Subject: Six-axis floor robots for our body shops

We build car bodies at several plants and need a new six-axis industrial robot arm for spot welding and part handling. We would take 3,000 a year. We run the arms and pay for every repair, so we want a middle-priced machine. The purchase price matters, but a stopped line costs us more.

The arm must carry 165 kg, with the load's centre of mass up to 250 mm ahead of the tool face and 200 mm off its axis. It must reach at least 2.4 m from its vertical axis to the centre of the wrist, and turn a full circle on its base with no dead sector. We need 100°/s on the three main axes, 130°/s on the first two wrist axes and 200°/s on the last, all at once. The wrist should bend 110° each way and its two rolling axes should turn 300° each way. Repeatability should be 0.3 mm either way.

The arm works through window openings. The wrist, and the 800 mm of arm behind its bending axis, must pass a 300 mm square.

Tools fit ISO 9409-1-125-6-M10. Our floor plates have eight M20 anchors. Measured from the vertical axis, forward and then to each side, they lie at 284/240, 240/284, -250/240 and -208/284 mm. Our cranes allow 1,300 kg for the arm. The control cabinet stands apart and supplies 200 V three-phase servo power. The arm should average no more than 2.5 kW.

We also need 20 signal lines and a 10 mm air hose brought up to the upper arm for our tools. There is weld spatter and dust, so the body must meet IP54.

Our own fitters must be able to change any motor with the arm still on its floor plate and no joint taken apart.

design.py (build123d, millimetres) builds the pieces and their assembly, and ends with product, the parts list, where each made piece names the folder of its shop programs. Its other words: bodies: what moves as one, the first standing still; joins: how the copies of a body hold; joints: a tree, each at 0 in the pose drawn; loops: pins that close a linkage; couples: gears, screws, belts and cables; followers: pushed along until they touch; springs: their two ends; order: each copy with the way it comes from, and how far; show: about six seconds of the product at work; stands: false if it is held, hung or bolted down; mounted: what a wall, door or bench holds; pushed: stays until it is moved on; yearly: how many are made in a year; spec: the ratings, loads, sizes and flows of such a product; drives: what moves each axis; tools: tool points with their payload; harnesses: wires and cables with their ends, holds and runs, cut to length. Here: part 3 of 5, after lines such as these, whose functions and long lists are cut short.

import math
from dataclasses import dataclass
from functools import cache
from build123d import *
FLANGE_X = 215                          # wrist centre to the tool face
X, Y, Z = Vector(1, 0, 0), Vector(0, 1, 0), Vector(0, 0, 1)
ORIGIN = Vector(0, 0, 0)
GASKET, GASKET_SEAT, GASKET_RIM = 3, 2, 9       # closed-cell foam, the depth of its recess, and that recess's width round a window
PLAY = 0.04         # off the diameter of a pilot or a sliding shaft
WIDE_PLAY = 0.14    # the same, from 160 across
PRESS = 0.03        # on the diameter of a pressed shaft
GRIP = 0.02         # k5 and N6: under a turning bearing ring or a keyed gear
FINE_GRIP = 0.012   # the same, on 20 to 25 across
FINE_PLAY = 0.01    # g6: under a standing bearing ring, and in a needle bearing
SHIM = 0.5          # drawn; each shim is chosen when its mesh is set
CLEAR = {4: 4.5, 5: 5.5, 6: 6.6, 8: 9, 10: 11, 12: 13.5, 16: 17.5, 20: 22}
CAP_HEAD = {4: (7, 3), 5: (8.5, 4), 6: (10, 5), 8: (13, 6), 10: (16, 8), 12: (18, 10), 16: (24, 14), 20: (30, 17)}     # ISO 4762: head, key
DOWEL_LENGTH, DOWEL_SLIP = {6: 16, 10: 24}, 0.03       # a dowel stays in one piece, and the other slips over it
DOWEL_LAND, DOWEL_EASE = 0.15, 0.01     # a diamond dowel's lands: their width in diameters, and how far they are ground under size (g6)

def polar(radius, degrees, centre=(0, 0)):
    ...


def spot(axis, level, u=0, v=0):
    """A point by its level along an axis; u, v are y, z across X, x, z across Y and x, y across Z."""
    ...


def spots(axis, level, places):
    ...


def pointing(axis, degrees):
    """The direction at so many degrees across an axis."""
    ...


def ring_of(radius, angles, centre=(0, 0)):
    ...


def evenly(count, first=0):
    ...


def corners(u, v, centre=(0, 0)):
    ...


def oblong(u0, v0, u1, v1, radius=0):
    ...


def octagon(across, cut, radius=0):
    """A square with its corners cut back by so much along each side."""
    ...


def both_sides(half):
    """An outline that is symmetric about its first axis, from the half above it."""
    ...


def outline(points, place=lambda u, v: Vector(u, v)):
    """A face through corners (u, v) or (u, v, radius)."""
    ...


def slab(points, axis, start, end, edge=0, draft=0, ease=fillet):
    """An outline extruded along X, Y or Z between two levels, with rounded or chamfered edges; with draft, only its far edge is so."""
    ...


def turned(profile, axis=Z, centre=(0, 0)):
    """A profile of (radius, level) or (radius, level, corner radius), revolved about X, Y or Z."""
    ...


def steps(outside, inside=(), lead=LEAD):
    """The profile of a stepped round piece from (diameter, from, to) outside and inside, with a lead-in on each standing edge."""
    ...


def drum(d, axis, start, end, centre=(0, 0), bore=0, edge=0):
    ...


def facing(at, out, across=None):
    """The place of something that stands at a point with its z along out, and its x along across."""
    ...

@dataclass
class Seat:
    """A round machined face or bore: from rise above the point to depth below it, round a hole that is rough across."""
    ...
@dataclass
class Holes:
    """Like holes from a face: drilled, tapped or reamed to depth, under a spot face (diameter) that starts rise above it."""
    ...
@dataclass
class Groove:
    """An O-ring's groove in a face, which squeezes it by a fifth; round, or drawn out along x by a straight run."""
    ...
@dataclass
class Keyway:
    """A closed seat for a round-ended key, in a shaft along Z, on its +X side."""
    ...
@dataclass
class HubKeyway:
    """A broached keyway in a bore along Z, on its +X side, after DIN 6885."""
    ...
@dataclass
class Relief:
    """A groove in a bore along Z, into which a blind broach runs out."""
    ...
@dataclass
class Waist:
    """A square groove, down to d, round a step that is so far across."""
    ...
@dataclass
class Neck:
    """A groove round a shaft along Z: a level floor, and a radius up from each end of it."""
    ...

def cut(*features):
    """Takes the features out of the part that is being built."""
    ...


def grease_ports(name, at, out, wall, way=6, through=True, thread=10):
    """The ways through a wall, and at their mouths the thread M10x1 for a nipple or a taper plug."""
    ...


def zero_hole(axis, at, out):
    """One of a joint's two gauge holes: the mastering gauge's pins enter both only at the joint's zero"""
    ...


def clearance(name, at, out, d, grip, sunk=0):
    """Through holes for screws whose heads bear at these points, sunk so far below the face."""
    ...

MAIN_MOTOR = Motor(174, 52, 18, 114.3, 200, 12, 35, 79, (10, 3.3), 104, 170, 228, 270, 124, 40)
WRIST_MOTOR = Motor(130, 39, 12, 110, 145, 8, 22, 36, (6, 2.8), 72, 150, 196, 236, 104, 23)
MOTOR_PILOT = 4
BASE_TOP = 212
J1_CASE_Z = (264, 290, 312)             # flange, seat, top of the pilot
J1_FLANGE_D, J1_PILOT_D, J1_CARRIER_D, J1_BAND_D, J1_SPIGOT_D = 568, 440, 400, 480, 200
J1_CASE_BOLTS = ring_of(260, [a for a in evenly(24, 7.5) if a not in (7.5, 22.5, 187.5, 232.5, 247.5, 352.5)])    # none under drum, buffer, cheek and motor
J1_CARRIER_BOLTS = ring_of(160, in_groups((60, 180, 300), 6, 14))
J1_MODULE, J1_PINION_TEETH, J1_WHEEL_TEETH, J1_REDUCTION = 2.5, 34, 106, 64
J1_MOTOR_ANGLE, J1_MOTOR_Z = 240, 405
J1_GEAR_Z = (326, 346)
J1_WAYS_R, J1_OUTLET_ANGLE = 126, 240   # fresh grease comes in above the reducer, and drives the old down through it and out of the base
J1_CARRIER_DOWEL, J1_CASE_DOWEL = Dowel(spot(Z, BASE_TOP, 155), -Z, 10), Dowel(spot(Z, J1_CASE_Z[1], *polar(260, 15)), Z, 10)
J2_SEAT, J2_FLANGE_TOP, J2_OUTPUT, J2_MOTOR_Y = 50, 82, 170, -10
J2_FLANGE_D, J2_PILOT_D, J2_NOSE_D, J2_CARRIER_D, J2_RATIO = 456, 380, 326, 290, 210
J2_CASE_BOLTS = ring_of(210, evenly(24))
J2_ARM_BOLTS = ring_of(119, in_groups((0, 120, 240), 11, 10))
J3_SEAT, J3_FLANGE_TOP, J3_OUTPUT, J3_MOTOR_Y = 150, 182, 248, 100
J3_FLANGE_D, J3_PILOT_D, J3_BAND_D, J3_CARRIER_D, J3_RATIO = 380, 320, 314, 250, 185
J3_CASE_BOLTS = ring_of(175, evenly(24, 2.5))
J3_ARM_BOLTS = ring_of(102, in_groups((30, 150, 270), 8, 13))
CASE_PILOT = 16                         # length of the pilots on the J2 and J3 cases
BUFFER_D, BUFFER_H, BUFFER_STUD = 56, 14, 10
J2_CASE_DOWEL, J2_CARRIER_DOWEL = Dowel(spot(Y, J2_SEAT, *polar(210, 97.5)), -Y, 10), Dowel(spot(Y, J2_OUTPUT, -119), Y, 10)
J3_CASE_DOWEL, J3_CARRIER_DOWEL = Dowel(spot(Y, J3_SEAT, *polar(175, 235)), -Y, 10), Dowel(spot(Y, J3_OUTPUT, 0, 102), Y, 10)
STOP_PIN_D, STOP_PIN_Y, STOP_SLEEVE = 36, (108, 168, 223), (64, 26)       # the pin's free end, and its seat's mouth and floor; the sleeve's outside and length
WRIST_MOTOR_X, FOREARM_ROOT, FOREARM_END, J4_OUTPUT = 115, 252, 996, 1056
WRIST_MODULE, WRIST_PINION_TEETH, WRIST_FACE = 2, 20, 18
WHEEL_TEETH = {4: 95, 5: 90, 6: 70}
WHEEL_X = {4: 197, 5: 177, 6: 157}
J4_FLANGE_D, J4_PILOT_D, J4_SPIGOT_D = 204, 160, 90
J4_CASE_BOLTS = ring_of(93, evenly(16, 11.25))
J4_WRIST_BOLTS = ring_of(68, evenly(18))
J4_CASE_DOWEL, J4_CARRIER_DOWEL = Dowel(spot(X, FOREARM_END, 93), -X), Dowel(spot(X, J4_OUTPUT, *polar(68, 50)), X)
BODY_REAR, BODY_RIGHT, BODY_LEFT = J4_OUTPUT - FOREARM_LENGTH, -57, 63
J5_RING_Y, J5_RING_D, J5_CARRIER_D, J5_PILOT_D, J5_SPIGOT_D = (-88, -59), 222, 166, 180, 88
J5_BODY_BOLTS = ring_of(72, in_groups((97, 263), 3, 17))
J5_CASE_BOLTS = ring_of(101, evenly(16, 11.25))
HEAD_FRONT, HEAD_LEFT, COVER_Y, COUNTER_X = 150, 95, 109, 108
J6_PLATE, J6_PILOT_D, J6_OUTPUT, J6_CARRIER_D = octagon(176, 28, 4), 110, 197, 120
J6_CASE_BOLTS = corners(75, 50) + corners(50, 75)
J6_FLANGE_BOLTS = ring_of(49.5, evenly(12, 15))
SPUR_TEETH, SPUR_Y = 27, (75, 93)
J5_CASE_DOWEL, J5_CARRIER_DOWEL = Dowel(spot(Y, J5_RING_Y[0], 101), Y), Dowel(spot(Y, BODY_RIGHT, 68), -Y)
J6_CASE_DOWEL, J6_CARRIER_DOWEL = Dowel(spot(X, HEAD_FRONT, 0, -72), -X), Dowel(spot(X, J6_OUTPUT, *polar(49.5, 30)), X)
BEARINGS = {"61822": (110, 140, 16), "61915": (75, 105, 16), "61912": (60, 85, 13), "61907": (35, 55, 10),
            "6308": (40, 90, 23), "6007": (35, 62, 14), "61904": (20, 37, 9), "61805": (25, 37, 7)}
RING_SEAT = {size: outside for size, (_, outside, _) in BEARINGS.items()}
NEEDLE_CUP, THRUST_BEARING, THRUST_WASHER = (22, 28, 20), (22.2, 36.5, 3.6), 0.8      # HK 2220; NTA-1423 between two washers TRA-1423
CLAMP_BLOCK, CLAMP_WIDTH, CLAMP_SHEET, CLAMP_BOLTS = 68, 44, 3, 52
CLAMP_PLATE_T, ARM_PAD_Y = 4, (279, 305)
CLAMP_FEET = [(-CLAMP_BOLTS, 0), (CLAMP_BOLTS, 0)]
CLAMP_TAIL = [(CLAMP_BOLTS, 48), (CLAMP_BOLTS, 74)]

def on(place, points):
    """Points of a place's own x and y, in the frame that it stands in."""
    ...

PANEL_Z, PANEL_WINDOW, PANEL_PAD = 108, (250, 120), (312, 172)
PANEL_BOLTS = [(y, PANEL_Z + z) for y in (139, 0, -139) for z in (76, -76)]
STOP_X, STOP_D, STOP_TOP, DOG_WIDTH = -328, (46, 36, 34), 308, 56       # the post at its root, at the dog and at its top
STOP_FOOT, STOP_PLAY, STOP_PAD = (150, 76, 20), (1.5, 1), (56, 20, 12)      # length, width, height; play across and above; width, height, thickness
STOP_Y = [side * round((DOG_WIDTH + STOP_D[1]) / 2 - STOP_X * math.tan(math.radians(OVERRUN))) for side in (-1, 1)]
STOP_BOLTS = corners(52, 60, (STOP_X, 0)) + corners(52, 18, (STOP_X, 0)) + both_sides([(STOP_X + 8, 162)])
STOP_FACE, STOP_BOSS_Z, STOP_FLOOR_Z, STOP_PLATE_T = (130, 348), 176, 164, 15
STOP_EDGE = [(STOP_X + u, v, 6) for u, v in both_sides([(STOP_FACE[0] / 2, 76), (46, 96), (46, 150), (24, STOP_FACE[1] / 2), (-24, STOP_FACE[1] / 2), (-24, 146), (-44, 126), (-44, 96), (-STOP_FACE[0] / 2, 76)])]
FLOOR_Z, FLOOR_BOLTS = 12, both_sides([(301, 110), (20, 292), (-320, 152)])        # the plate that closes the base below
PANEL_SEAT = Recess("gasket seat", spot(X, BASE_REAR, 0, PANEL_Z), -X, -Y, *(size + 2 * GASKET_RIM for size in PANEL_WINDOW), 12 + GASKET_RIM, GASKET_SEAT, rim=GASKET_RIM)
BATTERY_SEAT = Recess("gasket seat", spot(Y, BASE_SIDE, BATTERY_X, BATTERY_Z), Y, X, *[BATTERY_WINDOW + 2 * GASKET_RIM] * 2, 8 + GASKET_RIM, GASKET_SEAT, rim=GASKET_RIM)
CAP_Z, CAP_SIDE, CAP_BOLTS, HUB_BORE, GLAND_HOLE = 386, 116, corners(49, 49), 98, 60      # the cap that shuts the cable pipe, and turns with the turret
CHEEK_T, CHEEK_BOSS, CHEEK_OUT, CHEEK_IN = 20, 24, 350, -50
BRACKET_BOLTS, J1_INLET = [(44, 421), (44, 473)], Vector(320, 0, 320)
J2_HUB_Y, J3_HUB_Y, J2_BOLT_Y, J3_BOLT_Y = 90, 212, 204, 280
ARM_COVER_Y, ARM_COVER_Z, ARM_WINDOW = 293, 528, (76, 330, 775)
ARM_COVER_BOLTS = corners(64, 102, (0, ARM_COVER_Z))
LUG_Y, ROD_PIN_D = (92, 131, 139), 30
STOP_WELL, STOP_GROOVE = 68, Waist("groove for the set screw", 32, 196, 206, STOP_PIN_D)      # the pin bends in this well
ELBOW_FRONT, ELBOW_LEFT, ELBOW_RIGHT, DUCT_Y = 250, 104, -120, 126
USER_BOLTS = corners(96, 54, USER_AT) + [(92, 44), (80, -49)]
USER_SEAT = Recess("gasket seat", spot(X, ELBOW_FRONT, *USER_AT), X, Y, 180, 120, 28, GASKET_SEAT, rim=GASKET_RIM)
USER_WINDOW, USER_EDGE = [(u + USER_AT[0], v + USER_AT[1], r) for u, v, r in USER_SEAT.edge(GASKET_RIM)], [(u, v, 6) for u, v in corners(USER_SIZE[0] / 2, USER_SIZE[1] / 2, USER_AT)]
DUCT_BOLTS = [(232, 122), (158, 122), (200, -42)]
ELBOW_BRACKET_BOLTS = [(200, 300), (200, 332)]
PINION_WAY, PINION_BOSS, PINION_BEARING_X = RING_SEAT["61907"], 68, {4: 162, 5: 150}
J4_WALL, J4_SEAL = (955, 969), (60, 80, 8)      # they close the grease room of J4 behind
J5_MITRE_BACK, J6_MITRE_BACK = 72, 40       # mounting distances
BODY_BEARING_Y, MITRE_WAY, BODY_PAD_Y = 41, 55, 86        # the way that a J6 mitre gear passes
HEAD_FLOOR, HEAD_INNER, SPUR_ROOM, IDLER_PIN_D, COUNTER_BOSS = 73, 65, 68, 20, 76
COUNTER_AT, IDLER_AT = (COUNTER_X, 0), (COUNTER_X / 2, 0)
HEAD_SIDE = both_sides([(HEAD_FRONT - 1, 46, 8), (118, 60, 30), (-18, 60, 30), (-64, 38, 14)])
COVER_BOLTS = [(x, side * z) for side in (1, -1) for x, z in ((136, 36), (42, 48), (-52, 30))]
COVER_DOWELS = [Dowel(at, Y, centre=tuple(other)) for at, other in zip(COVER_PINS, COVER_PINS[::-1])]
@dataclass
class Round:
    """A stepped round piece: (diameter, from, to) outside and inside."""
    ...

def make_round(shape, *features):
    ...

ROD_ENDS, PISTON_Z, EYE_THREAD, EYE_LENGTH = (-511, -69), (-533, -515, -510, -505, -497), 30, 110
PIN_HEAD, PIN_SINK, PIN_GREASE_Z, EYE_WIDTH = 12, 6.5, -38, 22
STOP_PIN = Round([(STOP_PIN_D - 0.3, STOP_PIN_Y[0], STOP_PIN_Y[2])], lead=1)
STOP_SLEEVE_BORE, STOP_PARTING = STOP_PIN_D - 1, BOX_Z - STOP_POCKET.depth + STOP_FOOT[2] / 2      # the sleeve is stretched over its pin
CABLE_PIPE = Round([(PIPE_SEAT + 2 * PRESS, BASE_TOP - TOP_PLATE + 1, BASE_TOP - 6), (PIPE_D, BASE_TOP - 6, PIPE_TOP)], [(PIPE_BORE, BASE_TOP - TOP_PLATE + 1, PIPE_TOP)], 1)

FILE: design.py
def make_stop_post():
    """A forging, drafted both ways from the middle of its foot."""
    (length, width, height), (root, _, top) = STOP_FOOT, STOP_D
    foot = STOP_PARTING + height / 2
    with BuildPart() as part:
        add([slab(oblong(-width / 2, -length / 2, width / 2, length / 2, 10), Z, STOP_PARTING, STOP_PARTING + way * height / 2, 2.5, draft=5) for way in (1, -1)])
        add(turned([(0, foot - 1), (root / 2 + 8, foot - 1), (root / 2 + 8, foot), (root / 2, foot, 6), (top / 2, STOP_TOP, 5), (0, STOP_TOP)]))
    return part.part


def make_stop_pad():
    return slab(corners(STOP_PAD[0] / 2, STOP_PAD[1] / 2), Z, 0, STOP_PAD[2])


def make_stop_pin():
    return make_round(STOP_PIN, STOP_GROOVE)


def make_stop_sleeve():
    return make_round(Round([(STOP_SLEEVE[0], 0, STOP_SLEEVE[1])], [(STOP_SLEEVE_BORE, 0, STOP_SLEEVE[1])], 0))


def make_cable_pipe():
    return make_round(CABLE_PIPE)


# ---------------------------------------------------------------- gears, all
# What each finished tooth is thinned by. The gears are hobbed with stock on their flanks, which are ground last, from the ground seats, to ISO 1328 grade 5.
# The shop has no gear grinder, so that one step is sent out
BACKLASH, HOBBED_BACKLASH, GEAR_GRADE = {"motor": 0.12, "spur": 0.08, "mitre": 0.03, "spline": 0.03}, 0.02, 5


def flank(module, teeth, backlash, angle=20, shift=0):
    """Radius and half angle of a tooth at the foot, middle and tip of its involute."""
    pitch, slant = module * teeth / 2, math.radians(angle)
    base, involute = pitch * math.cos(slant), lambda roll: math.tan(roll) - roll
    foot, tip = max(base, pitch + (shift - 0.95) * module), pitch + (1 + shift) * module
    half = (module * (math.pi / 2 + 2 * shift * math.tan(slant)) - backlash) / (2 * pitch) + involute(slant)
    return [(r, half - involute(math.acos(base / r))) for r in (foot, (foot + tip) / 2, tip)]


@dataclass
class Teeth:
    """Spur teeth between two levels, with a tooth on +X."""
    module: float
    count: int
    start: float
    end: float
    backlash: float = BACKLASH["motor"]
    angle: float = 20
    shift: float = 0

    @property
    def tip(self):
        return self.module * (self.count + 2 + 2 * self.shift)

    @property
    def root(self):
        return self.tip - 4.5 * self.module

    def solids(self):
        side, step = flank(self.module, self.count, self.backlash, self.angle, self.shift), 2 * math.pi / self.count
        at = lambda r, angle: Vector(r * math.cos(angle), r * math.sin(angle), self.start - 0.5)
        beyond, edges = (side[2][0] + 0.3, side[2][1] - 0.4 * (side[1][1] - side[2][1]) / self.module), []
        for k in range(self.count):
            rising, falling = ([at(r, k * step + way * a) for r, a in (side[0], side[1], beyond)] for way in (-1, 1))
            edges += [Edge.make_three_point_arc(*rising), Edge.make_line(rising[2], falling[2]), Edge.make_three_point_arc(*falling[::-1]),
                      Edge.make_three_point_arc(falling[0], at(self.root / 2, (k + 0.5) * step), at(side[0][0], (k + 1) * step - side[0][1]))]
        rim = Wire.make_circle(self.tip / 2 + 5, Plane.XY.offset(self.start - 0.5))
        return [Solid.extrude(Face(rim, [Wire(edges)]), Z * (self.end - self.start + 1))]

def spline(count, start, end):
    """An involute spline on a shaft: module 1, 25 degrees."""
    return Teeth(1, count, start, end, BACKLASH["spline"], 25, -0.25)


@dataclass
class HubSpline:
    """The broached mate of a shaft's spline; it is pressed on over the tips, or has play there and slides."""
    count: int
    start: float
    end: float
    play: float = 0

    @property
    def bore(self):
        return self.count - 2

    @property
    def outline(self):
        teeth = spline(self.count, self.start, self.end)
        side = flank(teeth.module, self.count, -teeth.backlash, teeth.angle, teeth.shift)
        side[2] = ((teeth.tip + self.play) / 2, side[2][1])
        return [polar(r, middle + way * math.degrees(a)) for middle in evenly(self.count) for way, points in ((-1, side), (1, side[::-1])) for r, a in points]

    def solids(self):
        return [slab(self.outline, Z, self.start, self.end)]


def meshing(wheel_phase, wheel_teeth, pinion_teeth, toward):
    """The angle of a pinion's first tooth, when the pinion lies toward that angle from its wheel."""
    return toward + 180 + 180 / pinion_teeth - (wheel_phase - toward) * wheel_teeth / pinion_teeth


SHOULDER_OF = {MAIN_MOTOR: 20, WRIST_MOTOR: 6}      # where a pinion stops on its motor's shaft
J1_PINION_END = MAIN_MOTOR.shaft_length + 0.5
J1_PINION_CUT = Teeth(J1_MODULE, J1_PINION_TEETH, J1_MOTOR_Z - J1_GEAR_Z[1], J1_PINION_END)
J1_PINION = Round([(56, 20, J1_PINION_CUT.start), (J1_PINION_CUT.tip, J1_PINION_CUT.start, J1_PINION_END)], [(MAIN_MOTOR.shaft, 20, J1_PINION_END)])
J1_PINION_KEY = HubKeyway(MAIN_MOTOR.shaft, 20, J1_PINION_END, *MAIN_MOTOR.key)

CENTRE_CUT = Teeth(J1_MODULE, J1_WHEEL_TEETH, *J1_GEAR_Z)
CENTRE_PILOT, CENTRE_BOLTS, CENTRE_BEARING_Z = 164, ring_of(71, evenly(6)), (296, 349)
CENTRE_GEAR = Round([(CENTRE_CUT.tip, *J1_GEAR_Z), (118, J1_GEAR_Z[1], 349), (110 + GRIP, 349, 365)], [(CENTRE_PILOT, J1_GEAR_Z[0], J1_GEAR_Z[0] + 3), (96, J1_GEAR_Z[0] + 3, 365)])
CENTRE_HOLES = clearance("screws", spots(Z, J1_GEAR_Z[1] - 8.5, CENTRE_BOLTS), Z, 8, 9, sunk=8.5)

# The three long shafts are splined at both ends: pressed into their wheels behind, sliding in front, where J6, J5 and the wrist's spigot enter in turn
SHAFT_D = {4: (60.3, 49.1), 5: (45, 35), 6: (25, 0)}      # outside, bore; J4 is 2 inch pipe
SHAFT_X = {4: (214, 1004), 5: (190, 1039), 6: (142, 1022)}
SPLINE_TEETH, SPLINE_LENGTHS = {4: 58, 5: 43, 6: 23}, {4: (38, 22), 5: (25, 24), 6: (37, 32)}
SHAFT_SEAT = {4: (J4_SEAL[0], 36), 5: (44.8, 26), 6: (24.8, 26)}     # behind the front spline: the seal's track on J4, the steady ring's seat on J5 and J6
RUN_OUT, SPLINE_PLAY, STEADY_WIDTH = 6, 0.2, 12
SPLINES = {n: (spline(SPLINE_TEETH[n], a, a + SPLINE_LENGTHS[n][0]), spline(SPLINE_TEETH[n], b - SPLINE_LENGTHS[n][1], b)) for n, (a, b) in SHAFT_X.items()}


def long_shaft(n):
    (rear, front), (seat, length) = SPLINES[n], SHAFT_SEAT[n]
    return Round([(rear.tip + PRESS, rear.start, rear.end), (SHAFT_D[n][0], rear.end, front.start - length), (seat, front.start - length, front.start), (front.tip, front.start, front.end)], lead=1.5)


# The hob runs out in these necks, and the wheels of J4 and J6 stop on their flanks. The shafts are too long for the lathe, so the necks are milled
NECKS = {n: [Neck(rear.root - 0.2, start, start + RUN_OUT) for start in (rear.end, front.start - RUN_OUT)] for n, (rear, front) in SPLINES.items()}
LONG_SHAFTS = {n: long_shaft(n) for n in SHAFT_X}
SHAFT_BORES = {n: [Holes("bore", [Z * b], Z, SHAFT_D[n][1], b - a, through=True)] if SHAFT_D[n][1] else [] for n, (a, b) in SHAFT_X.items()}
# Each keeps its shaft in the middle of the tube round it until the wrist is on
STEADY_RINGS = {n: Round([(SHAFT_D[n - 1][1] - 0.6, start, start + STEADY_WIDTH)], [(d - 2 * PRESS, start, start + STEADY_WIDTH)], 0.4) for n in (5, 6) for d, start, _ in [LONG_SHAFTS[n].outside[2]]}
WHEEL_CUT = {n: Teeth(WRIST_MODULE, WHEEL_TEETH[n], x, x + WRIST_FACE) for n, x in WHEEL_X.items()}
WHEEL_SPLINE = {6: HubSpline(SPLINE_TEETH[6], 140, 188), 5: HubSpline(SPLINE_TEETH[5], 189.5, 211), 4: HubSpline(SPLINE_TEETH[4], 213, 261)}
WHEEL_BORE = {n: (hub.bore, hub.start, hub.end) for n, hub in WHEEL_SPLINE.items()}
WHEELS = {6: Round([(35 + GRIP, 140, 150), (40, 150, 157), (WHEEL_CUT[6].tip, 157, 175), (40, 175, 178), (35 + GRIP, 178, 188)], [WHEEL_BORE[6]]),
          5: Round([(WHEEL_CUT[5].tip, 177, 195), (66, 195, 198), (60 + GRIP, 198, 211)], [(RING_SEAT["61907"], 177, 188), (50, 188, 189.5), WHEEL_BORE[5]]),
          4: Round([(WHEEL_CUT[4].tip, 197, 215), (100, 215, 224), (82, 224, 244), (75 + GRIP, 244, 261)], [(RING_SEAT["61912"], 197, 211), (76, 211, 213), WHEEL_BORE[4]])}

PINION_CUT = {n: Teeth(WRIST_MODULE, WRIST_PINION_TEETH, x - WRIST_MOTOR_X, x - WRIST_MOTOR_X + WRIST_FACE) for n, x in WHEEL_X.items()}
PINION_SINK = 6.5
PINION_STALK, PINION_COLLAR = 34, 40
PINION_SEAT = {n: (BEARINGS["61907"][0] + GRIP, x - WRIST_MOTOR_X, x - WRIST_MOTOR_X + BEARINGS["61907"][2]) for n, x in PINION_BEARING_X.items()}
PINION_WAIST = {n: Waist("run-out for the hob", PINION_STALK, end + 3, PINION_CUT[n].start, PINION_COLLAR + 1) for n, (_, _, end) in PINION_SEAT.items()}


def pinion(n):
    teeth, seat = PINION_CUT[n], PINION_SEAT.get(n)
    stalk = [(PINION_STALK, 6, seat[1]), seat, (PINION_COLLAR, seat[2], teeth.start)] if seat else [(PINION_STALK, 6, teeth.start)]
    return Round([*stalk, (teeth.tip, teeth.start, teeth.end)], [(WRIST_MOTOR.shaft, 6, 38)])


PINIONS = {n: pinion(n) for n in PINION_CUT}
PINION_HOLES = {n: clearance("screw", [Z * (teeth.end - PINION_SINK)], Z, 6, teeth.end - PINION_SINK - 37, sunk=PINION_SINK) for n, teeth in PINION_CUT.items()}
PINION_KEY, PINION_RELIEF = HubKeyway(WRIST_MOTOR.shaft, 6, 33, *WRIST_MOTOR.key), Relief(28.5, 33, 38)

# The shafts in the wrist, from its centre. Each mitre gear is pressed on over its key and stops on a shoulder, or on a sleeve and inner rings, so that no ball or needle takes the press.
# A shim sets each mesh; a second one, at the tail bearing of the J6 pinion shaft, leaves that shaft its end float
J5_SOCKET, J5_RELIEF = HubSpline(SPLINE_TEETH[5], -267, -243, SPLINE_PLAY), Relief(46, -243, -238)
J6_SOCKET, J6_RELIEF = HubSpline(SPLINE_TEETH[6], -292, -261, SPLINE_PLAY), Relief(26, -261, -256)
J6_TAIL_X, THRUST_X, END_FLOAT = -231, -J6_MITRE_BACK - THRUST_BEARING[2], 0.05
TAIL_SHIM_X, NEEDLE_X = J6_TAIL_X + BEARINGS["61805"][2] + END_FLOAT, THRUST_X - SHIM - NEEDLE_CUP[2] - 0.5
J5_PINION_SHAFT = Round([(56, J5_SOCKET.start, -221), (48, -221, -218), (40 + GRIP, -218, THRUST_X - SHIM)],
                        [(J5_SOCKET.bore, J5_SOCKET.start, J6_TAIL_X - 1), (RING_SEAT["61805"], J6_TAIL_X - 1, TAIL_SHIM_X + SHIM), (32, TAIL_SHIM_X + SHIM, -221), (25, -221, NEEDLE_X),
                         (NEEDLE_CUP[1] - GRIP, NEEDLE_X, THRUST_X - SHIM)])
J5_MITRE_KEY = Keyway(40, -60, 12, 22, 3.9)      # DIN 6885-3, low form
J6_PINION_SHAFT = Round([(33, J6_SOCKET.start, J6_TAIL_X - 3), (29, J6_TAIL_X - 3, J6_TAIL_X), (25 + FINE_GRIP, J6_TAIL_X, -223), (NEEDLE_CUP[0] - FINE_PLAY, -223, -J6_MITRE_BACK), (20 + GRIP, -J6_MITRE_BACK, -19)],
                        [(J6_SOCKET.bore, J6_SOCKET.start, J6_RELIEF.end + 2)], 0.2)
J6_MITRE_KEY = Keyway(20, -30)
J5_BEARING_X = (-218, -J5_MITRE_BACK - SHIM - BEARINGS["6308"][2])
SPACER_X = (J5_BEARING_X[0] + BEARINGS["6308"][2], J5_BEARING_X[1])
BEARING_SPACER, BEARING_SLEEVE = Round([(88.9, *SPACER_X)], [(79.9, *SPACER_X)]), Round([(48.3, *SPACER_X)], [(40.3, *SPACER_X)])      # between the outer rings, and between the inner
SPUR_CUT, SPUR_BORE, SEAL_TRACK = Teeth(WRIST_MODULE, SPUR_TEETH, *SPUR_Y, BACKLASH["spur"]), 22, (40, BODY_BEARING_Y + BEARINGS["6007"][2], SPUR_Y[0])
SPUR_SHAFT = Round([(20 + GRIP, 19, J6_MITRE_BACK + SHIM), (35 + GRIP, J6_MITRE_BACK + SHIM, SEAL_TRACK[1]), SEAL_TRACK, (SPUR_BORE + PRESS, SPUR_Y[0], HEAD_LEFT), (20 + FINE_GRIP, HEAD_LEFT, HEAD_LEFT + 9)], lead=0.4)
SPUR_KEYS = [Keyway(20, 29.5), Keyway(SPUR_BORE, SPUR_Y[0] + 10)]
SPUR_GEAR, SPUR_KEY = Round([(SPUR_CUT.tip, *SPUR_Y)], [(SPUR_BORE, *SPUR_Y)]), HubKeyway(SPUR_BORE, *SPUR_Y)
IDLER_GEAR = Round([(SPUR_CUT.tip, *SPUR_Y)], [(BEARINGS["61904"][1] - GRIP, *SPUR_Y)])
# Pressed through the head's floor; the cover carries its other end
IDLER_PIN = Round([(IDLER_PIN_D + PRESS, HEAD_INNER, HEAD_FLOOR), (25, HEAD_FLOOR, SPUR_Y[0]), (IDLER_PIN_D - FINE_PLAY, SPUR_Y[0], HEAD_LEFT + 10)])

# ISO 9409-1-125-6-M10
TOOL_FLANGE = Round([(60 - PLAY, J6_OUTPUT - 3, J6_OUTPUT), (160, J6_OUTPUT, FLANGE_X)], [(80, FLANGE_X - 7, FLANGE_X)], 1)
FLANGE_HOLES = clearance("screws", spots(Z, FLANGE_X - 9, J6_FLANGE_BOLTS), Z, 8, FLANGE_X - 9 - J6_OUTPUT + 0.5, sunk=9)
TOOL_HOLES = [Holes("tool screws", spots(Z, FLANGE_X, ring_of(62.5, evenly(6))), Z, 10, FLANGE_X - J6_OUTPUT, "tap", through=True),
              Holes("tool pin", [spot(Z, FLANGE_X, *polar(62.5, 90))], Z, 10, 11, "ream"),
              Holes("dowel", [spot(Z, FLANGE_X, J6_CARRIER_DOWEL.at.Y, J6_CARRIER_DOWEL.at.Z)], Z, J6_CARRIER_DOWEL.d + DOWEL_SLIP, FLANGE_X - J6_OUTPUT, "ream", True)]
J6_OUTLET = grease_ports("J6 outlet", [Z * (FLANGE_X - 7)], Z, FLANGE_X - 4 - J6_OUTPUT, way=9)
FLANGE_ZERO = zero_hole(6, Vector(0, 80, (J6_OUTPUT + FLANGE_X) / 2), Y)


def make_j1_pinion():
    return make_round(J1_PINION, J1_PINION_KEY, J1_PINION_CUT)


def make_centre_gear():
    return make_round(CENTRE_GEAR, CENTRE_HOLES, CENTRE_CUT)


def make_j4_wheel():
    return make_round(WHEELS[4], WHEEL_SPLINE[4], WHEEL_CUT[4])


def make_j5_wheel():
    return make_round(WHEELS[5], WHEEL_SPLINE[5], WHEEL_CUT[5])


def make_j6_wheel():
    return make_round(WHEELS[6], WHEEL_SPLINE[6], WHEEL_CUT[6])


def make_j4_pinion():
    return make_round(PINIONS[4], PINION_HOLES[4], PINION_KEY, PINION_RELIEF, PINION_WAIST[4], PINION_CUT[4])


def make_j5_pinion():
    return make_round(PINIONS[5], PINION_HOLES[5], PINION_KEY, PINION_RELIEF, PINION_WAIST[5], PINION_CUT[5])


def make_j6_pinion():
    return make_round(PINIONS[6], PINION_HOLES[6], PINION_KEY, PINION_RELIEF, PINION_CUT[6])


def make_j4_shaft():
    return make_round(LONG_SHAFTS[4], *SHAFT_BORES[4], *NECKS[4], *SPLINES[4])


def make_j5_shaft():
    return make_round(LONG_SHAFTS[5], *SHAFT_BORES[5], *NECKS[5], *SPLINES[5])


def make_j6_shaft():
    return make_round(LONG_SHAFTS[6], *SHAFT_BORES[6], *NECKS[6], *SPLINES[6])


def make_j5_steady_ring():
    return make_round(STEADY_RINGS[5])


def make_j6_steady_ring():
    return make_round(STEADY_RINGS[6])


def make_j5_pinion_shaft():
    return make_round(J5_PINION_SHAFT, J5_SOCKET, J5_RELIEF, J5_MITRE_KEY)


def make_j6_pinion_shaft():
    return make_round(J6_PINION_SHAFT, J6_SOCKET, J6_RELIEF, J6_MITRE_KEY)


def make_bearing_spacer():
    return make_round(BEARING_SPACER)


def make_bearing_sleeve():
    return make_round(BEARING_SLEEVE)


def make_spur_shaft():
    return make_round(SPUR_SHAFT, *SPUR_KEYS)


def make_spur_gear():
    return make_round(SPUR_GEAR, SPUR_KEY, SPUR_CUT)


def make_idler_gear():
    return make_round(IDLER_GEAR, SPUR_CUT)


def make_idler_pin():
    return make_round(IDLER_PIN)


def make_tool_flange():
    return make_round(TOOL_FLANGE, FLANGE_HOLES, *TOOL_HOLES, *J6_OUTLET, FLANGE_ZERO)


# ---------------------------------------------------------------- the head's cover
COVER_SINK, COVER_SEAT = 7, BEARINGS["61904"][2] + SHIM + 0.1
COVER_HOLES = clearance("screws", spots(Y, COVER_Y - COVER_SINK, COVER_BOLTS), Y, 6, COVER_Y - COVER_SINK - HEAD_LEFT + 0.5, sunk=COVER_SINK)
COVER_PORTS = grease_ports("spur room", spots(Y, COVER_Y, [(-6, 26), (-6, -26)]), Y, COVER_Y - HEAD_LEFT, way=9)
COVER_GROOVE = Groove(spot(Y, HEAD_LEFT), -Y, SPUR_ROOM + 5, 2, COUNTER_X)
COVER_INSIDE = [*(seat for at in ((0, 0), COUNTER_AT) for seat in (Seat("bearing seat", spot(Y, HEAD_LEFT, *at), -Y, RING_SEAT["61904"], COVER_SEAT, fit=True), Seat("relief", spot(Y, HEAD_LEFT + COVER_SEAT, *at), -Y, 26, 1))),
                Seat("idler pin seat", spot(Y, HEAD_LEFT, *IDLER_AT), -Y, IDLER_PIN_D + GRIP, 10.5, fit=True), *(dowel.socket() for dowel in COVER_DOWELS), COVER_GROOVE]


def make_head_cover():
    with BuildPart() as part:
        add(slab(HEAD_SIDE, Y, HEAD_LEFT, COVER_Y))
        cut(COVER_HOLES, *COVER_PORTS, *COVER_INSIDE)
    return part.part


# ================================================================ sheet steel, from z = 0 up unless folded
@dataclass
class Plate:
    """A flat piece: its outline, round holes (u, v, diameter), tapped holes (u, v, thread) and windows."""
    thickness: float
    edge: list
    holes: list
    taps: list = ()
    windows: list = ()

    def threads(self):
        return [t for u, v, d in self.taps for t in Holes("", [Vector(u, v, self.thickness)], Z, d, self.thickness, "tap", True).threads()]


@dataclass
class Strip:
    """A folded strip: the corners (x, z) of its middle line, its width along y, and its holes (x, y, diameter)."""
    thickness: float
    path: list
    width: float
    holes: list

    def level(self, x):
        return next(a[1] for a, b in zip(self.path, self.path[1:]) if a[1] == b[1] and a[0] < x < b[0])


def make_plate(plate):
    with BuildPart() as part:
        with BuildSketch():
            add(outline(plate.edge))
            for window in plate.windows:
                add(outline(window), mode=Mode.SUBTRACT)
            for u, v, d in [*plate.holes, *plate.taps]:
                with Locations((u, v)):
                    Circle(d / 2, mode=Mode.SUBTRACT)
        extrude(amount=plate.thickness, dir=Z)
    return part.part


def make_strip(strip):
    t = strip.thickness
    with BuildPart() as part:
        with BuildSketch(Plane.XZ):
            with BuildLine():
                FilletPolyline(*strip.path, radius=1.5 * t)
                offset(amount=t / 2, side=Side.BOTH, kind=Kind.ARC, closed=True)
            make_face()
            with Locations(((strip.path[0][0] + strip.path[-1][0]) / 2, 0)):
                Rectangle(strip.path[-1][0] - strip.path[0][0], 400, mode=Mode.INTERSECT)
        extrude(amount=strip.width / 2, both=True)
        for u, v, d in strip.holes:
            with Locations((u, v, strip.level(u))):
                Cylinder(d / 2, 2 * t, mode=Mode.SUBTRACT)
    return part.part


def holes_of(places, screw):
    return [(u, v, CLEAR[screw]) for u, v in places]


def flipped(places):
    """Points (x, z) as seen on a plate whose z lies along +Y."""
    return [(u, -v, *rest) for u, v, *rest in places]


STRAP_SIDE, STRAP_TOP = (CLAMP_BLOCK + CLAMP_SHEET) / 2, CLAMP_BLOCK - 0.5 + CLAMP_SHEET / 2     # it squeezes the rubber block by 0.5
CLAMP_STRAP = Strip(CLAMP_SHEET, [(-64, 1.5), (-STRAP_SIDE, 1.5), (-STRAP_SIDE, STRAP_TOP), (STRAP_SIDE, STRAP_TOP), (STRAP_SIDE, 1.5), (64, 1.5)], CLAMP_WIDTH, holes_of(CLAMP_FEET, 6))
CLAMP_PLATE = Plate(CLAMP_PLATE_T, [(-66, -22, 5), (66, -22, 5), (66, 86, 5), (38, 86, 5), (38, 22, 5), (-66, 22, 5)], holes_of(CLAMP_FEET + CLAMP_TAIL, 6))
ARM_COVER = Plate(3, oblong(-79, -118, 79, 118, 12), holes_of([(u, v - ARM_COVER_Z) for u, v in ARM_COVER_BOLTS], 8))
BRACKET_Z, BRACKET_STEP = 452, 36
BRACKET_CLAMP = facing(Vector(140, CHEEK_OUT - BRACKET_STEP, 442), -Y, pointing(Y, 110))      # the sleeve leaves it toward the shoulder
TURRET_BRACKET = Strip(4, [(14, 2), (100, 2), (100, 2 - BRACKET_STEP), (186, 2 - BRACKET_STEP)], 150,
                       holes_of([(u, BRACKET_Z - v) for u, v in BRACKET_BOLTS], 8) + holes_of([(p.X, BRACKET_Z - p.Z) for p in on(BRACKET_CLAMP, CLAMP_FEET)], 6))
BOTTOM_PLATE = Plate(2, both_sides([(307, 145, 12), (247, 145, 33), (154, 239, 33), (154, 299, 10), (-131, 299, 10), (-131, 249, 23), (-215, 160, 27), (-397, 160, 12)]),
                     holes_of(FLOOR_BOLTS, 6))
STOP_PLATE = Plate(STOP_PLATE_T, STOP_EDGE, holes_of(STOP_BOLTS, 10),
                   windows=[oblong(STOP_X - reach, STOP_Y[0] - reach, STOP_X + reach, STOP_Y[1] + reach, reach - 2) for reach in [STOP_D[0] / 2 + 5]])
PIPE_CAP = Plate(4, [(u, v, 9) for u, v in corners(CAP_SIDE / 2, CAP_SIDE / 2)], [*holes_of(CAP_BOLTS, 6), (0, 0, GLAND_HOLE)])
# Each panel is screwed down on its milled face, and so squeezes the foam in the recess by a third
GASKETS = {name: Plate(GASKET, seat.edge(0.5), [], windows=[seat.edge(GASKET_RIM)]) for name, seat in (("Base gasket", PANEL_SEAT), ("Battery gasket", BATTERY_SEAT), ("User gasket", USER_SEAT))}
ELBOW_CLAMP = facing(Vector(122, ELBOW_LEFT + 14, 316), Y, spot(Y, 0, *polar(1, 75)))
ELBOW_BRACKET = Plate(6, flipped([(216, 286, 8), (216, 346, 8), (172, 350, 20), (160, 382, 8), (114, 392, 8), (80, 256, 8), (128, 244, 8), (150, 286, 20)]), holes_of(flipped(ELBOW_BRACKET_BOLTS), 8),
                      [(p.X, -p.Z, 6) for p in on(ELBOW_CLAMP, CLAMP_FEET)])
SIDE_COVER = Plate(2, flipped([(243, 135, 6), (147, 135, 6), (153, 114, 10), (196, 42, 150), (192, -51, 8), (239, -64, 8)]), holes_of(flipped(DUCT_BOLTS), 6))

# Heavy-duty housings 6B and 24B: length, width, height, screw spacing, and the cut-out's length and width
SMALL_SOCKET, LARGE_SOCKET, SOCKET_ROWS = (80, 43, 30, 70, 48, 35), (140, 43, 30, 130, 108, 35), 32
USER_SOCKETS, USER_AIR = [(-46, 36), (40, 36), (36, -22)], (-52, -20)
BASE_SOCKETS, BASE_AIR = [(15, 30), (15, -30)], (-90, 0)        # from the panel's middle
AIR_BOLTS, AIR_HOLE = [(-17, 0), (17, 0)], 18


def socket_bolts(size, centres):
    return [bolt for at in centres for bolt in corners(size[3] / 2, SOCKET_ROWS / 2, at)]


def panel(edge, bolts, size, sockets, air):
    taps = [(u, v, 4) for u, v in socket_bolts(size, sockets) + [(air[0] + u, air[1] + v) for u, v in AIR_BOLTS]]
    windows = [[(u, v, 3) for u, v in corners(size[4] / 2, size[5] / 2, at)] for at in sockets]
    return Plate(4, edge, holes_of(bolts, 6) + [(*air, AIR_HOLE)], taps, windows)


USER_PANEL = panel(USER_EDGE, USER_BOLTS, SMALL_SOCKET, USER_SOCKETS, USER_AIR)
BASE_PANEL = panel(oblong(-149, -83, 149, 83, 6), [(u, v - PANEL_Z) for u, v in PANEL_BOLTS], LARGE_SOCKET, BASE_SOCKETS, BASE_AIR)


def make_clamp_strap():
    return make_strip(CLAMP_STRAP)


def make_turret_bracket():
    return make_strip(TURRET_BRACKET)


def make_clamp_plate():
    return make_plate(CLAMP_PLATE)


def make_arm_cover():
    return make_plate(ARM_COVER)


def make_elbow_bracket():
    return make_plate(ELBOW_BRACKET)


def make_bottom_plate():
    return make_plate(BOTTOM_PLATE)


def make_stop_plate():
    return make_plate(STOP_PLATE)


def make_pipe_cap():
    return make_plate(PIPE_CAP)


def make_base_gasket():
    return make_plate(GASKETS["Base gasket"])


def make_battery_gasket():
    return make_plate(GASKETS["Battery gasket"])


def make_user_gasket():
    return make_plate(GASKETS["User gasket"])


def make_side_cover():
    return make_plate(SIDE_COVER)


def make_user_panel():
    return make_plate(USER_PANEL)


def make_base_panel():
    return make_plate(BASE_PANEL)


# ================================================================ bought parts
GAP = 0.2       # running gap inside bought units, on the diameter


@cache
def make_o_ring(bore, cord):
    with BuildPart() as part:
        Torus((bore + cord) / 2, cord / 2)
    return part.part


def make_cover_seal():
    """An O-ring as it lies in the cover's groove."""
    path = outline(COVER_GROOVE.line()).outer_wire()
    with BuildPart() as part:
        with BuildSketch(Plane(path @ 0, z_dir=path % 0)):
            Circle(COVER_GROOVE.cord / 2)
        sweep(path=path)
    return part.part


def hexagon(across, start, end):
    return slab(ring_of(across / math.sqrt(3), evenly(6)), Z, start, end)


def make_nut(d, across, height, insert=0):
    """With the collar of a nylon insert, if that is so high."""
    with BuildPart() as part:
        add(hexagon(across, 0, height))
        add(drum(across * 1.16, Z, 0, height, edge=0.078 * across), mode=Mode.INTERSECT)
        if insert:
            add(turned([(0, height), (0.47 * across, height), (0.4 * across, height + insert), (0, height + insert)]))
        add(drum(d, Z, 0, height + insert), mode=Mode.SUBTRACT)
    return part.part


@cache
def make_screw(d, length):
    head, key = CAP_HEAD[d]
    with BuildPart() as part:
        add(turned([(0, -length), (d / 2 - 0.6, -length), (d / 2, 0.6 - length), (d / 2, 0), (head / 2, 0), (head / 2, 0.9 * d), (head / 2 - 0.1 * d, d), (0, d)]))
        with BuildSketch(Plane.XY.offset(d)):
            RegularPolygon(key / 2, 6, major_radius=False)
        extrude(amount=-0.55 * d, mode=Mode.SUBTRACT)
    return part.part


@cache
def make_bearing(size, ring):
    """The outer ring takes the two sunk seals and the balls with it; these stand in the inner ring's raceway"""
    bore, outside, width = BEARINGS[size]
    track, race, land = (bore + share * (outside - bore) for share in (0.24, 0.32, 0.68))
    a, b = 0.3 * width, 0.7 * width
    if ring == "inner":
        return make_round(Round([(race, 0, a), (track, a, b), (race, b, width)], [(bore, 0, width)], 0.3))
    return make_round(Round([(outside, 0, width)], [(land, 0, 0.4), (race + 0.1, 0.4, a + 0.03), (track + 0.1, a + 0.03, b - 0.03), (race + 0.1, b - 0.03, width - 0.4), (land, width - 0.4, width)], 0.3))


def make_ring(bore, outside, width, lead=0):
    return make_round(Round([(outside, 0, width)], [(bore, 0, width)], lead))


@cache
def make_dowel(d):
    return make_round(Round([(d, 0, DOWEL_LENGTH[d])], lead=d / 10))


def make_diamond_dowel(d):
    """The half that stands out bears on two lands along x, so it clocks a joint and leaves the centring to the pilot"""
    half, slope = DOWEL_LENGTH[d] / 2, math.tan(math.radians(30))
    waist = d * (DOWEL_LAND + slope) / 2
    with BuildPart() as part:
        add(make_round(Round([(d + GRIP, 0, half - 1), (d - 2, half - 1, half), (d - DOWEL_EASE, half, 2 * half)], lead=d / 20)))
        with BuildSketch(Plane.XY.offset(half)):
            Circle(2 * d)
            Polygon((waist / slope, 0), (0, waist), (-waist / slope, 0), (0, -waist), align=None, mode=Mode.SUBTRACT)
        extrude(amount=half, mode=Mode.SUBTRACT)
    return part.part


@cache
def make_lip_seal(bore, outside, width):
    a, b = bore / 2, outside / 2 + 0.1      # its rubber jacket is oversize
    return turned([(b, 0), (b, width), (a + 1, width), (a + 1, 0.6 * width), (a - 0.3, 0.3 * width), (a + 1.5, 1), (a + 3, 1), (a + 3, width - 2), (b - 2, width - 2), (b - 2, 0)])


def make_end_cap(outside, width):
    b = outside / 2 + 0.1       # its rubber jacket is oversize
    return turned([(0, 0), (b, 0), (b, width), (b - 2, width), (b - 2, 2), (0, 2)])


def hub_depth(key):
    """Of the keyway in a bought hub, over a key 6 high."""
    return 6.3 - key.depth


def key_on(d, start, end, width, depth):
    """A key that comes fitted in a bought shaft."""
    return slab(oblong(0, -width / 2, d / 2 + depth - 0.3, width / 2), Z, start, end)


def make_key(seat):
    return slab(oblong(-seat.length / 2, -seat.width / 2, seat.length / 2, seat.width / 2, seat.width / 2), Z, 0, 6)


# ---------------------------------------------------------------- motors
MOTOR_GROOVE = {MAIN_MOTOR: Groove(ORIGIN, Z, 122), WRIST_MOTOR: Groove(ORIGIN, Z, 115)}
SHAFT_END_HOLE = {motor: Holes("", [Z * motor.shaft_length], Z, d, 20, "tap", True) for motor, d in ((MAIN_MOTOR, 8), (WRIST_MOTOR, 6))}


def power_socket(motor):
    return Vector(motor.square / 2 + 12, 0, 26 - motor.stator_end)


def encoder_socket(motor):
    return Vector(motor.cap / 2 + 10, 0, -motor.brake_end - 18)


@cache
def make_stator(motor):
    mouth = power_socket(motor)
    with BuildPart() as part:
        add([slab(octagon(motor.square, 0.06 * motor.square), Z, -motor.flange, 0), slab(octagon(motor.square, motor.corner, 4), Z, -motor.stator_end, -motor.flange),
             turned(steps([(motor.pilot - PLAY, -1, MOTOR_PILOT)])), drum(motor.socket, X, 0, mouth.X, (0, mouth.Z))])
        add(turned(steps([(30 + GAP, -motor.stator_end, 16 - motor.stator_end), (motor.rotor + 2, 16 - motor.stator_end, -24), (motor.shaft + 10 + GAP, -24, MOTOR_PILOT)], lead=0)), mode=Mode.SUBTRACT)
        cut(clearance("", spots(Z, -motor.flange, motor.bolts()), -Z, motor.screw, motor.flange), MOTOR_GROOVE[motor])
    return part.part


@cache
def make_brake(motor):
    with BuildPart() as part:
        add(slab(octagon(motor.square - 2, motor.corner, 4), Z, -motor.brake_end, -motor.stator_end, 2))
        add(drum(30 + GAP, Z, -motor.brake_end, -motor.stator_end), mode=Mode.SUBTRACT)
    return part.part


@cache
def make_encoder(motor):
    mouth = encoder_socket(motor)
    with BuildPart() as part:
        add(turned([(0, -motor.cap_end), (motor.cap / 2 - 4, -motor.cap_end, 10), (motor.cap / 2, -motor.brake_end - 7), (motor.cap / 2 + 5, -motor.brake_end - 7, 2), (motor.cap / 2 + 5, -motor.brake_end), (0, -motor.brake_end)]))
        add([slab(octagon(motor.square - 4, motor.corner, 4), Z, -motor.brake_end - 5, -motor.brake_end), drum(19, X, 0, mouth.X, (0, mouth.Z))])
        add(drum(32, Z, -motor.brake_end - 22, -motor.brake_end), mode=Mode.SUBTRACT)
    return part.part


@cache
def make_rotor(motor):
    shoulder, key = SHOULDER_OF[motor], motor.key
    with BuildPart() as part:
        add(turned(steps([(30, -motor.brake_end - 20, 16.2 - motor.stator_end), (motor.rotor, 16.2 - motor.stator_end, -24.2), (motor.shaft + 10, -24.2, shoulder), (motor.shaft - 0.01, shoulder, motor.shaft_length)])))
        add(key_on(motor.shaft, shoulder + 3, motor.shaft_length - 7, *key))
        cut(SHAFT_END_HOLE[motor])
    return part.part


# ---------------------------------------------------------------- cycloidal reducers, each in the frame of its link
@dataclass
class Unit:
    """One ring of a bought reducer: steps along an axis, with the holes and grooves of its faces."""
    axis: Vector
    outside: list
    inside: list
    features: list
    plate: tuple = None

    def threads(self):
        return [thread for feature in self.features if isinstance(feature, Holes) for thread in feature.threads()]

    @property
    def grooves(self):
        return [feature for feature in self.features if isinstance(feature, Groove)]


def blind(at, out, d, depth):
    return Holes("", at, out, d, depth, "tap", True)


def crank_ways(axis, level, radius, out, d, depth):
    return Holes("", spots(axis, level, ring_of(radius, evenly(3))), out, d, depth, through=True)


J1_CASE = Unit(Z, [(J1_FLANGE_D, *J1_CASE_Z[:2]), (J1_PILOT_D - WIDE_PLAY, *J1_CASE_Z[1:])], [(J1_CARRIER_D + GAP, 264, 278), (420 + GAP, 278, 298), (J1_CARRIER_D + GAP, 298, 312)],
               [blind(spots(Z, J1_CASE_Z[1], J1_CASE_BOLTS), Z, 12, 26), Groove(spot(Z, J1_CASE_Z[1]), Z, 450), J1_CASE_DOWEL.seat])
J1_CARRIER_HOLES = clearance("", spots(Z, 290, J1_CARRIER_BOLTS), Z, 16, 290 - BASE_TOP, sunk=22)
J1_CARRIER = Unit(Z, [(J1_SPIGOT_D - WIDE_PLAY, BASE_TOP - 5, BASE_TOP), (J1_BAND_D, BASE_TOP, 262), (J1_CARRIER_D, 262, 278.1), (420, 278.1, 297.9), (J1_CARRIER_D, 297.9, 312)],
                  [(110, BASE_TOP - 5, 220), (100, 220, 248), (112, 248, 294), (130, 294, 296), (RING_SEAT["61822"], 296, 312)],
                  [J1_CARRIER_HOLES, Groove(spot(Z, BASE_TOP), -Z, 350), J1_CARRIER_DOWEL.seat, crank_ways(Z, 312, J1_WAYS_R, Z, 16, 312 - BASE_TOP)])
J1_INPUT = Unit(Z, [(110 + GRIP, 250, 312), (118, 312, 316), (CENTRE_PILOT - PLAY, 316, J1_GEAR_Z[0] + 3)], [(96, 250, J1_GEAR_Z[0] + 3)], [blind(spots(Z, J1_GEAR_Z[0] + 3, CENTRE_BOLTS), Z, 8, 13)])

J2_CASE_CLEARANCE = clearance("", spots(Y, J2_FLANGE_TOP - 13, J2_CASE_BOLTS), Y, 12, 19, sunk=13)
J2_CASE = Unit(Y, [(J2_PILOT_D - WIDE_PLAY, J2_SEAT - CASE_PILOT, J2_SEAT), (J2_FLANGE_D, J2_SEAT, J2_FLANGE_TOP), (J2_NOSE_D, J2_FLANGE_TOP, 158)],
               [(J2_CARRIER_D + GAP, J2_SEAT - CASE_PILOT, 90), (306 + GAP, 90, 130), (J2_CARRIER_D + GAP, 130, 158)], [J2_CASE_CLEARANCE, Groove(spot(Y, J2_SEAT), -Y, 390), J2_CASE_DOWEL.seat])
J2_CARRIER = Unit(Y, [(J2_CARRIER_D, 36, 90.1), (306, 90.1, 129.9), (J2_CARRIER_D, 129.9, 160), (J2_CARRIER_D - WIDE_PLAY, 160, J2_OUTPUT)], [(52, 36, J2_OUTPUT)],
                  [blind(spots(Y, J2_OUTPUT, J2_ARM_BOLTS), Y, 12, 26), Groove(spot(Y, J2_OUTPUT), Y, 195), J2_CARRIER_DOWEL.seat])
J3_CASE_CLEARANCE = clearance("", spots(Y, J3_FLANGE_TOP - 11, J3_CASE_BOLTS), Y, 10, 21, sunk=11)
J3_CASE = Unit(Y, [(J3_PILOT_D - WIDE_PLAY, J3_SEAT - CASE_PILOT, J3_SEAT), (J3_FLANGE_D, J3_SEAT, J3_FLANGE_TOP)],
               [(270 + GAP, J3_SEAT - CASE_PILOT, 152), (290 + GAP, 152, 172), (270 + GAP, 172, J3_FLANGE_TOP)], [J3_CASE_CLEARANCE, Groove(spot(Y, J3_SEAT), -Y, 325), J3_CASE_DOWEL.seat])
J3_CARRIER = Unit(Y, [(270, 136, 152.1), (290, 152.1, 171.9), (270, 171.9, 183), (J3_BAND_D, 183, J3_HUB_Y - 3), (J3_CARRIER_D - WIDE_PLAY, J3_HUB_Y - 3, J3_OUTPUT)], [(52, 136, J3_OUTPUT)],
                  [blind(spots(Y, J3_OUTPUT, J3_ARM_BOLTS), Y, 12, 28), Groove(spot(Y, J3_OUTPUT), Y, 165), J3_CARRIER_DOWEL.seat])
INPUT_END = 135
INPUT_GEAR = Unit(Z, [(50, 20, 90), (32, 90, INPUT_END)], [(MAIN_MOTOR.shaft, 20, 80), (CLEAR[8], 80, INPUT_END)], [HubKeyway(MAIN_MOTOR.shaft, 19, 76, *MAIN_MOTOR.key)])

J4_CASE_CLEARANCE = clearance("", spots(X, FOREARM_END + 24, J4_CASE_BOLTS), X, 8, 24)
J4_GALLERY_X = 1029.5
J4_OUTLET = grease_ports("J4 outlet", [spot(X, J4_GALLERY_X, *polar(85, 112.5))], pointing(X, 112.5), 8, way=9)
J4_CASE = Unit(X, [(J4_PILOT_D - WIDE_PLAY, FOREARM_END - 12, FOREARM_END), (J4_FLANGE_D, FOREARM_END, FOREARM_END + 24), (170, FOREARM_END + 24, J4_OUTPUT - 2)],
               [(140 + GAP, FOREARM_END - 12, 1000), (150 + GAP, 1000, 1012), (140 + GAP, 1012, 1024), (156 + GAP, 1024, J4_OUTPUT - 2)], [J4_CASE_CLEARANCE, Groove(spot(X, FOREARM_END), -X, 166), J4_CASE_DOWEL.seat, *J4_OUTLET])
J4_CARRIER = Unit(X, [(140, 986, 1000.1), (150, 1000.1, 1011.9), (140, 1011.9, 1035), (156, 1035, J4_OUTPUT), (J4_SPIGOT_D - PLAY, J4_OUTPUT, J4_OUTPUT + 5.8)], [(72 + GAP, 986, 996), (80 + GAP, 996, 1008), (72 + GAP, 1008, J4_OUTPUT + 5.8)],
                  [blind(spots(X, J4_OUTPUT, J4_WRIST_BOLTS), X, 8, 20), Groove(spot(X, J4_OUTPUT), X, 105), J4_CARRIER_DOWEL.seat, crank_ways(X, 986, 55, -X, 10, 48),
                   *(Holes("", [spot(X, J4_GALLERY_X, *polar(70, angle))], pointing(X, angle), 8, 15, through=True) for angle in evenly(3))])
J4_INPUT = Unit(Z, [(72, 978, 996.1), (80, 996.1, 1007.9), (72, 1007.9, 1020)], [(SPLINE_TEETH[4] - 2, 978, 1004), (62, 1004, 1020)], [HubSpline(SPLINE_TEETH[4], 977, 1005, SPLINE_PLAY)])
J5_CASE_CLEARANCE = clearance("", spots(Y, J5_RING_Y[0] - 15, J5_CASE_BOLTS), -Y, 10, 15)
J5_END, J5_CAP = -130, (52, 7)      # the anvil backs the input shaft through this bore while the mitre gear is pressed on; a cap then shuts it, flush
J5_OUTLET = grease_ports("J5 outlet", [Vector(0, J5_END, 55)], -Y, 8, way=9)
J5_CASE = Unit(Y, [(150, J5_END, -124), (184, -124, J5_RING_Y[0] - 15), (J5_RING_D - 4, J5_RING_Y[0] - 15, J5_RING_Y[0]), (J5_PILOT_D - WIDE_PLAY, J5_RING_Y[0], J5_RING_Y[0] + 8)],
               [(J5_CAP[0], J5_END, -122), (140 + GAP, -122, -110), (156 + GAP, -110, -96), (140 + GAP, -96, J5_RING_Y[0] - 4), (J5_CARRIER_D + GAP, J5_RING_Y[0] - 4, J5_RING_Y[0] + 8)], [J5_CASE_CLEARANCE, J5_CASE_DOWEL.seat, *J5_OUTLET])
J5_CARRIER = Unit(Y, [(140, -120, -109.9), (156, -109.9, -96.1), (140, -96.1, J5_RING_Y[0] - 3), (J5_CARRIER_D, J5_RING_Y[0] - 3, BODY_RIGHT), (J5_SPIGOT_D - PLAY, BODY_RIGHT, BODY_RIGHT + 5)],
                  [(50 + GAP, -120, -106), (60 + GAP, -106, -94), (50 + GAP, -94, -74), (76, -74, BODY_RIGHT + 5)],
                  [blind(spots(Y, BODY_RIGHT, J5_BODY_BOLTS), Y, 12, 21), Groove(spot(Y, BODY_RIGHT), Y, 97), J5_CARRIER_DOWEL.socket(), crank_ways(Y, -120, 39, -Y, 10, 58)])
J6_CASE_CLEARANCE = clearance("", spots(X, HEAD_FRONT + 15, J6_CASE_BOLTS), X, 8, 15)
J6_CASE = Unit(X, [(J6_PILOT_D - PLAY, HEAD_FRONT - 5, HEAD_FRONT), (146, HEAD_FRONT, J6_OUTPUT - 3)],
               [(96, HEAD_FRONT - 5, 153), (J6_CARRIER_D + GAP, 153, 170), (136 + GAP, 170, 184), (J6_CARRIER_D + GAP, 184, J6_OUTPUT - 3)], [J6_CASE_CLEARANCE, Groove(spot(X, HEAD_FRONT), -X, 115), J6_CASE_DOWEL.seat], (J6_PLATE, HEAD_FRONT, HEAD_FRONT + 15))
J6_CARRIER = Unit(X, [(J6_CARRIER_D, 154, 170.1), (136, 170.1, 183.9), (J6_CARRIER_D, 183.9, J6_OUTPUT)], [(30 + GAP, 154, 166), (40 + GAP, 166, 178), (30 + GAP, 178, J6_OUTPUT - 7), (60, J6_OUTPUT - 7, J6_OUTPUT)],
                  [blind(spots(X, J6_OUTPUT, J6_FLANGE_BOLTS), X, 8, 15), Groove(spot(X, J6_OUTPUT), X, 68), J6_CARRIER_DOWEL.seat, crank_ways(X, 154, 25, -X, 6, 37)])
# Input shafts, from the apex of their mitre gears
J5_INPUT = Round([(40 + GRIP, 34, J5_MITRE_BACK + SHIM), (50, J5_MITRE_BACK + SHIM, 94.1), (60, 94.1, 105.9), (50, 105.9, 122)])
J6_INPUT = Round([(20 + GRIP, 19, J6_MITRE_BACK + SHIM), (30, J6_MITRE_BACK + SHIM, 58.1), (40, 58.1, 69.9), (30, 69.9, 82)])
J5_INPUT_KEY, J6_INPUT_KEY = Keyway(40, 60, 12, 22, 3.9), Keyway(20, 29.5)


def make_unit(unit):
    with BuildPart() as part:
        add(turned(steps(unit.outside), unit.axis))
        if unit.plate:
            add(slab(unit.plate[0], unit.axis, *unit.plate[1:]))
        add(turned(steps(unit.inside, lead=0), unit.axis), mode=Mode.SUBTRACT)
        cut(*unit.features)
    return part.part


# ---------------------------------------------------------------- mitre gears: module, teeth, face, hub, mounting distance, key; apex at the origin, a tooth on +X
J5_MITRE, J6_MITRE = (3, 25, 12, 56, J5_MITRE_BACK, J5_MITRE_KEY), (2.5, 20, 11, 36, J6_MITRE_BACK, J6_MITRE_KEY)


def make_mitre(size):
    module, teeth, face, hub, back, key = size
    cone, bore = module * teeth / math.sqrt(2), key.d
    small = 1 - face / cone

    def at(rise, scale=1, across=0):
        """A point on the back cone, so far above the pitch cone."""
        return Vector((cone + rise) / math.sqrt(2), across, (cone - rise) / math.sqrt(2)) * scale

    half_gap = [(r, math.pi * module / (2 * cone) - a) for r, a in flank(module, teeth * math.sqrt(2), BACKLASH["mitre"])]
    side = [(-1.25 * module, 0.38 * module)] + [(r * math.cos(a) - cone, r * math.sin(a)) for r, a in half_gap[1:]] + [(2 * module, 1.6 * module)]
    gap = Solid.make_loft([Wire.make_polygon([at(rise, scale, way * across) for way, points in ((1, side), (-1, side[::-1])) for rise, across in points]) for scale in (small - 0.06, 1.06)], ruled=True)
    rim = [at(-1.5 * module, small), at(module, small), at(module), at(-1.7 * module)]
    with BuildPart() as part:
        add(turned([(bore / 2, rim[0].Z), *((p.X, p.Z) for p in rim), (hub / 2, rim[-1].Z), (hub / 2, back), (bore / 2, back)]))
        add([gap.rotate(Axis.Z, angle) for angle in evenly(teeth, 180 / teeth)], mode=Mode.SUBTRACT)
        cut(HubKeyway(bore, 0, back + 1, key.width, hub_depth(key)))
    return part.part


# ---------------------------------------------------------------- small bought parts
EYE_BALL, EYE_NECK = 40.7, -46


def make_rod_end():
    """ISO 12240-4, series E, size 30; its shank points to -x."""
    with BuildPart() as part:
        add([drum(73, Y, -9.5, 9.5, edge=2), turned([(0, -EYE_LENGTH), (EYE_THREAD / 2 - 1, -EYE_LENGTH), (EYE_THREAD / 2, 1 - EYE_LENGTH), (EYE_THREAD / 2, EYE_NECK), (9, -31), (0, -31)], X)])
        Sphere(EYE_BALL / 2 + 0.1, mode=Mode.SUBTRACT)
    return part.part


def make_rod_end_ball():
    with BuildPart() as part:
        Sphere(EYE_BALL / 2)
        add(drum(50, Y, -EYE_WIDTH / 2, EYE_WIDTH / 2, bore=ROD_PIN_D), mode=Mode.INTERSECT)
    return part.part


def make_buffer():
    return turned([(0, -BUFFER_H), (BUFFER_STUD / 2, -BUFFER_H), (BUFFER_STUD / 2, 0), (BUFFER_D / 2, 0), (BUFFER_D / 2, BUFFER_H, 3), (0, BUFFER_H)])
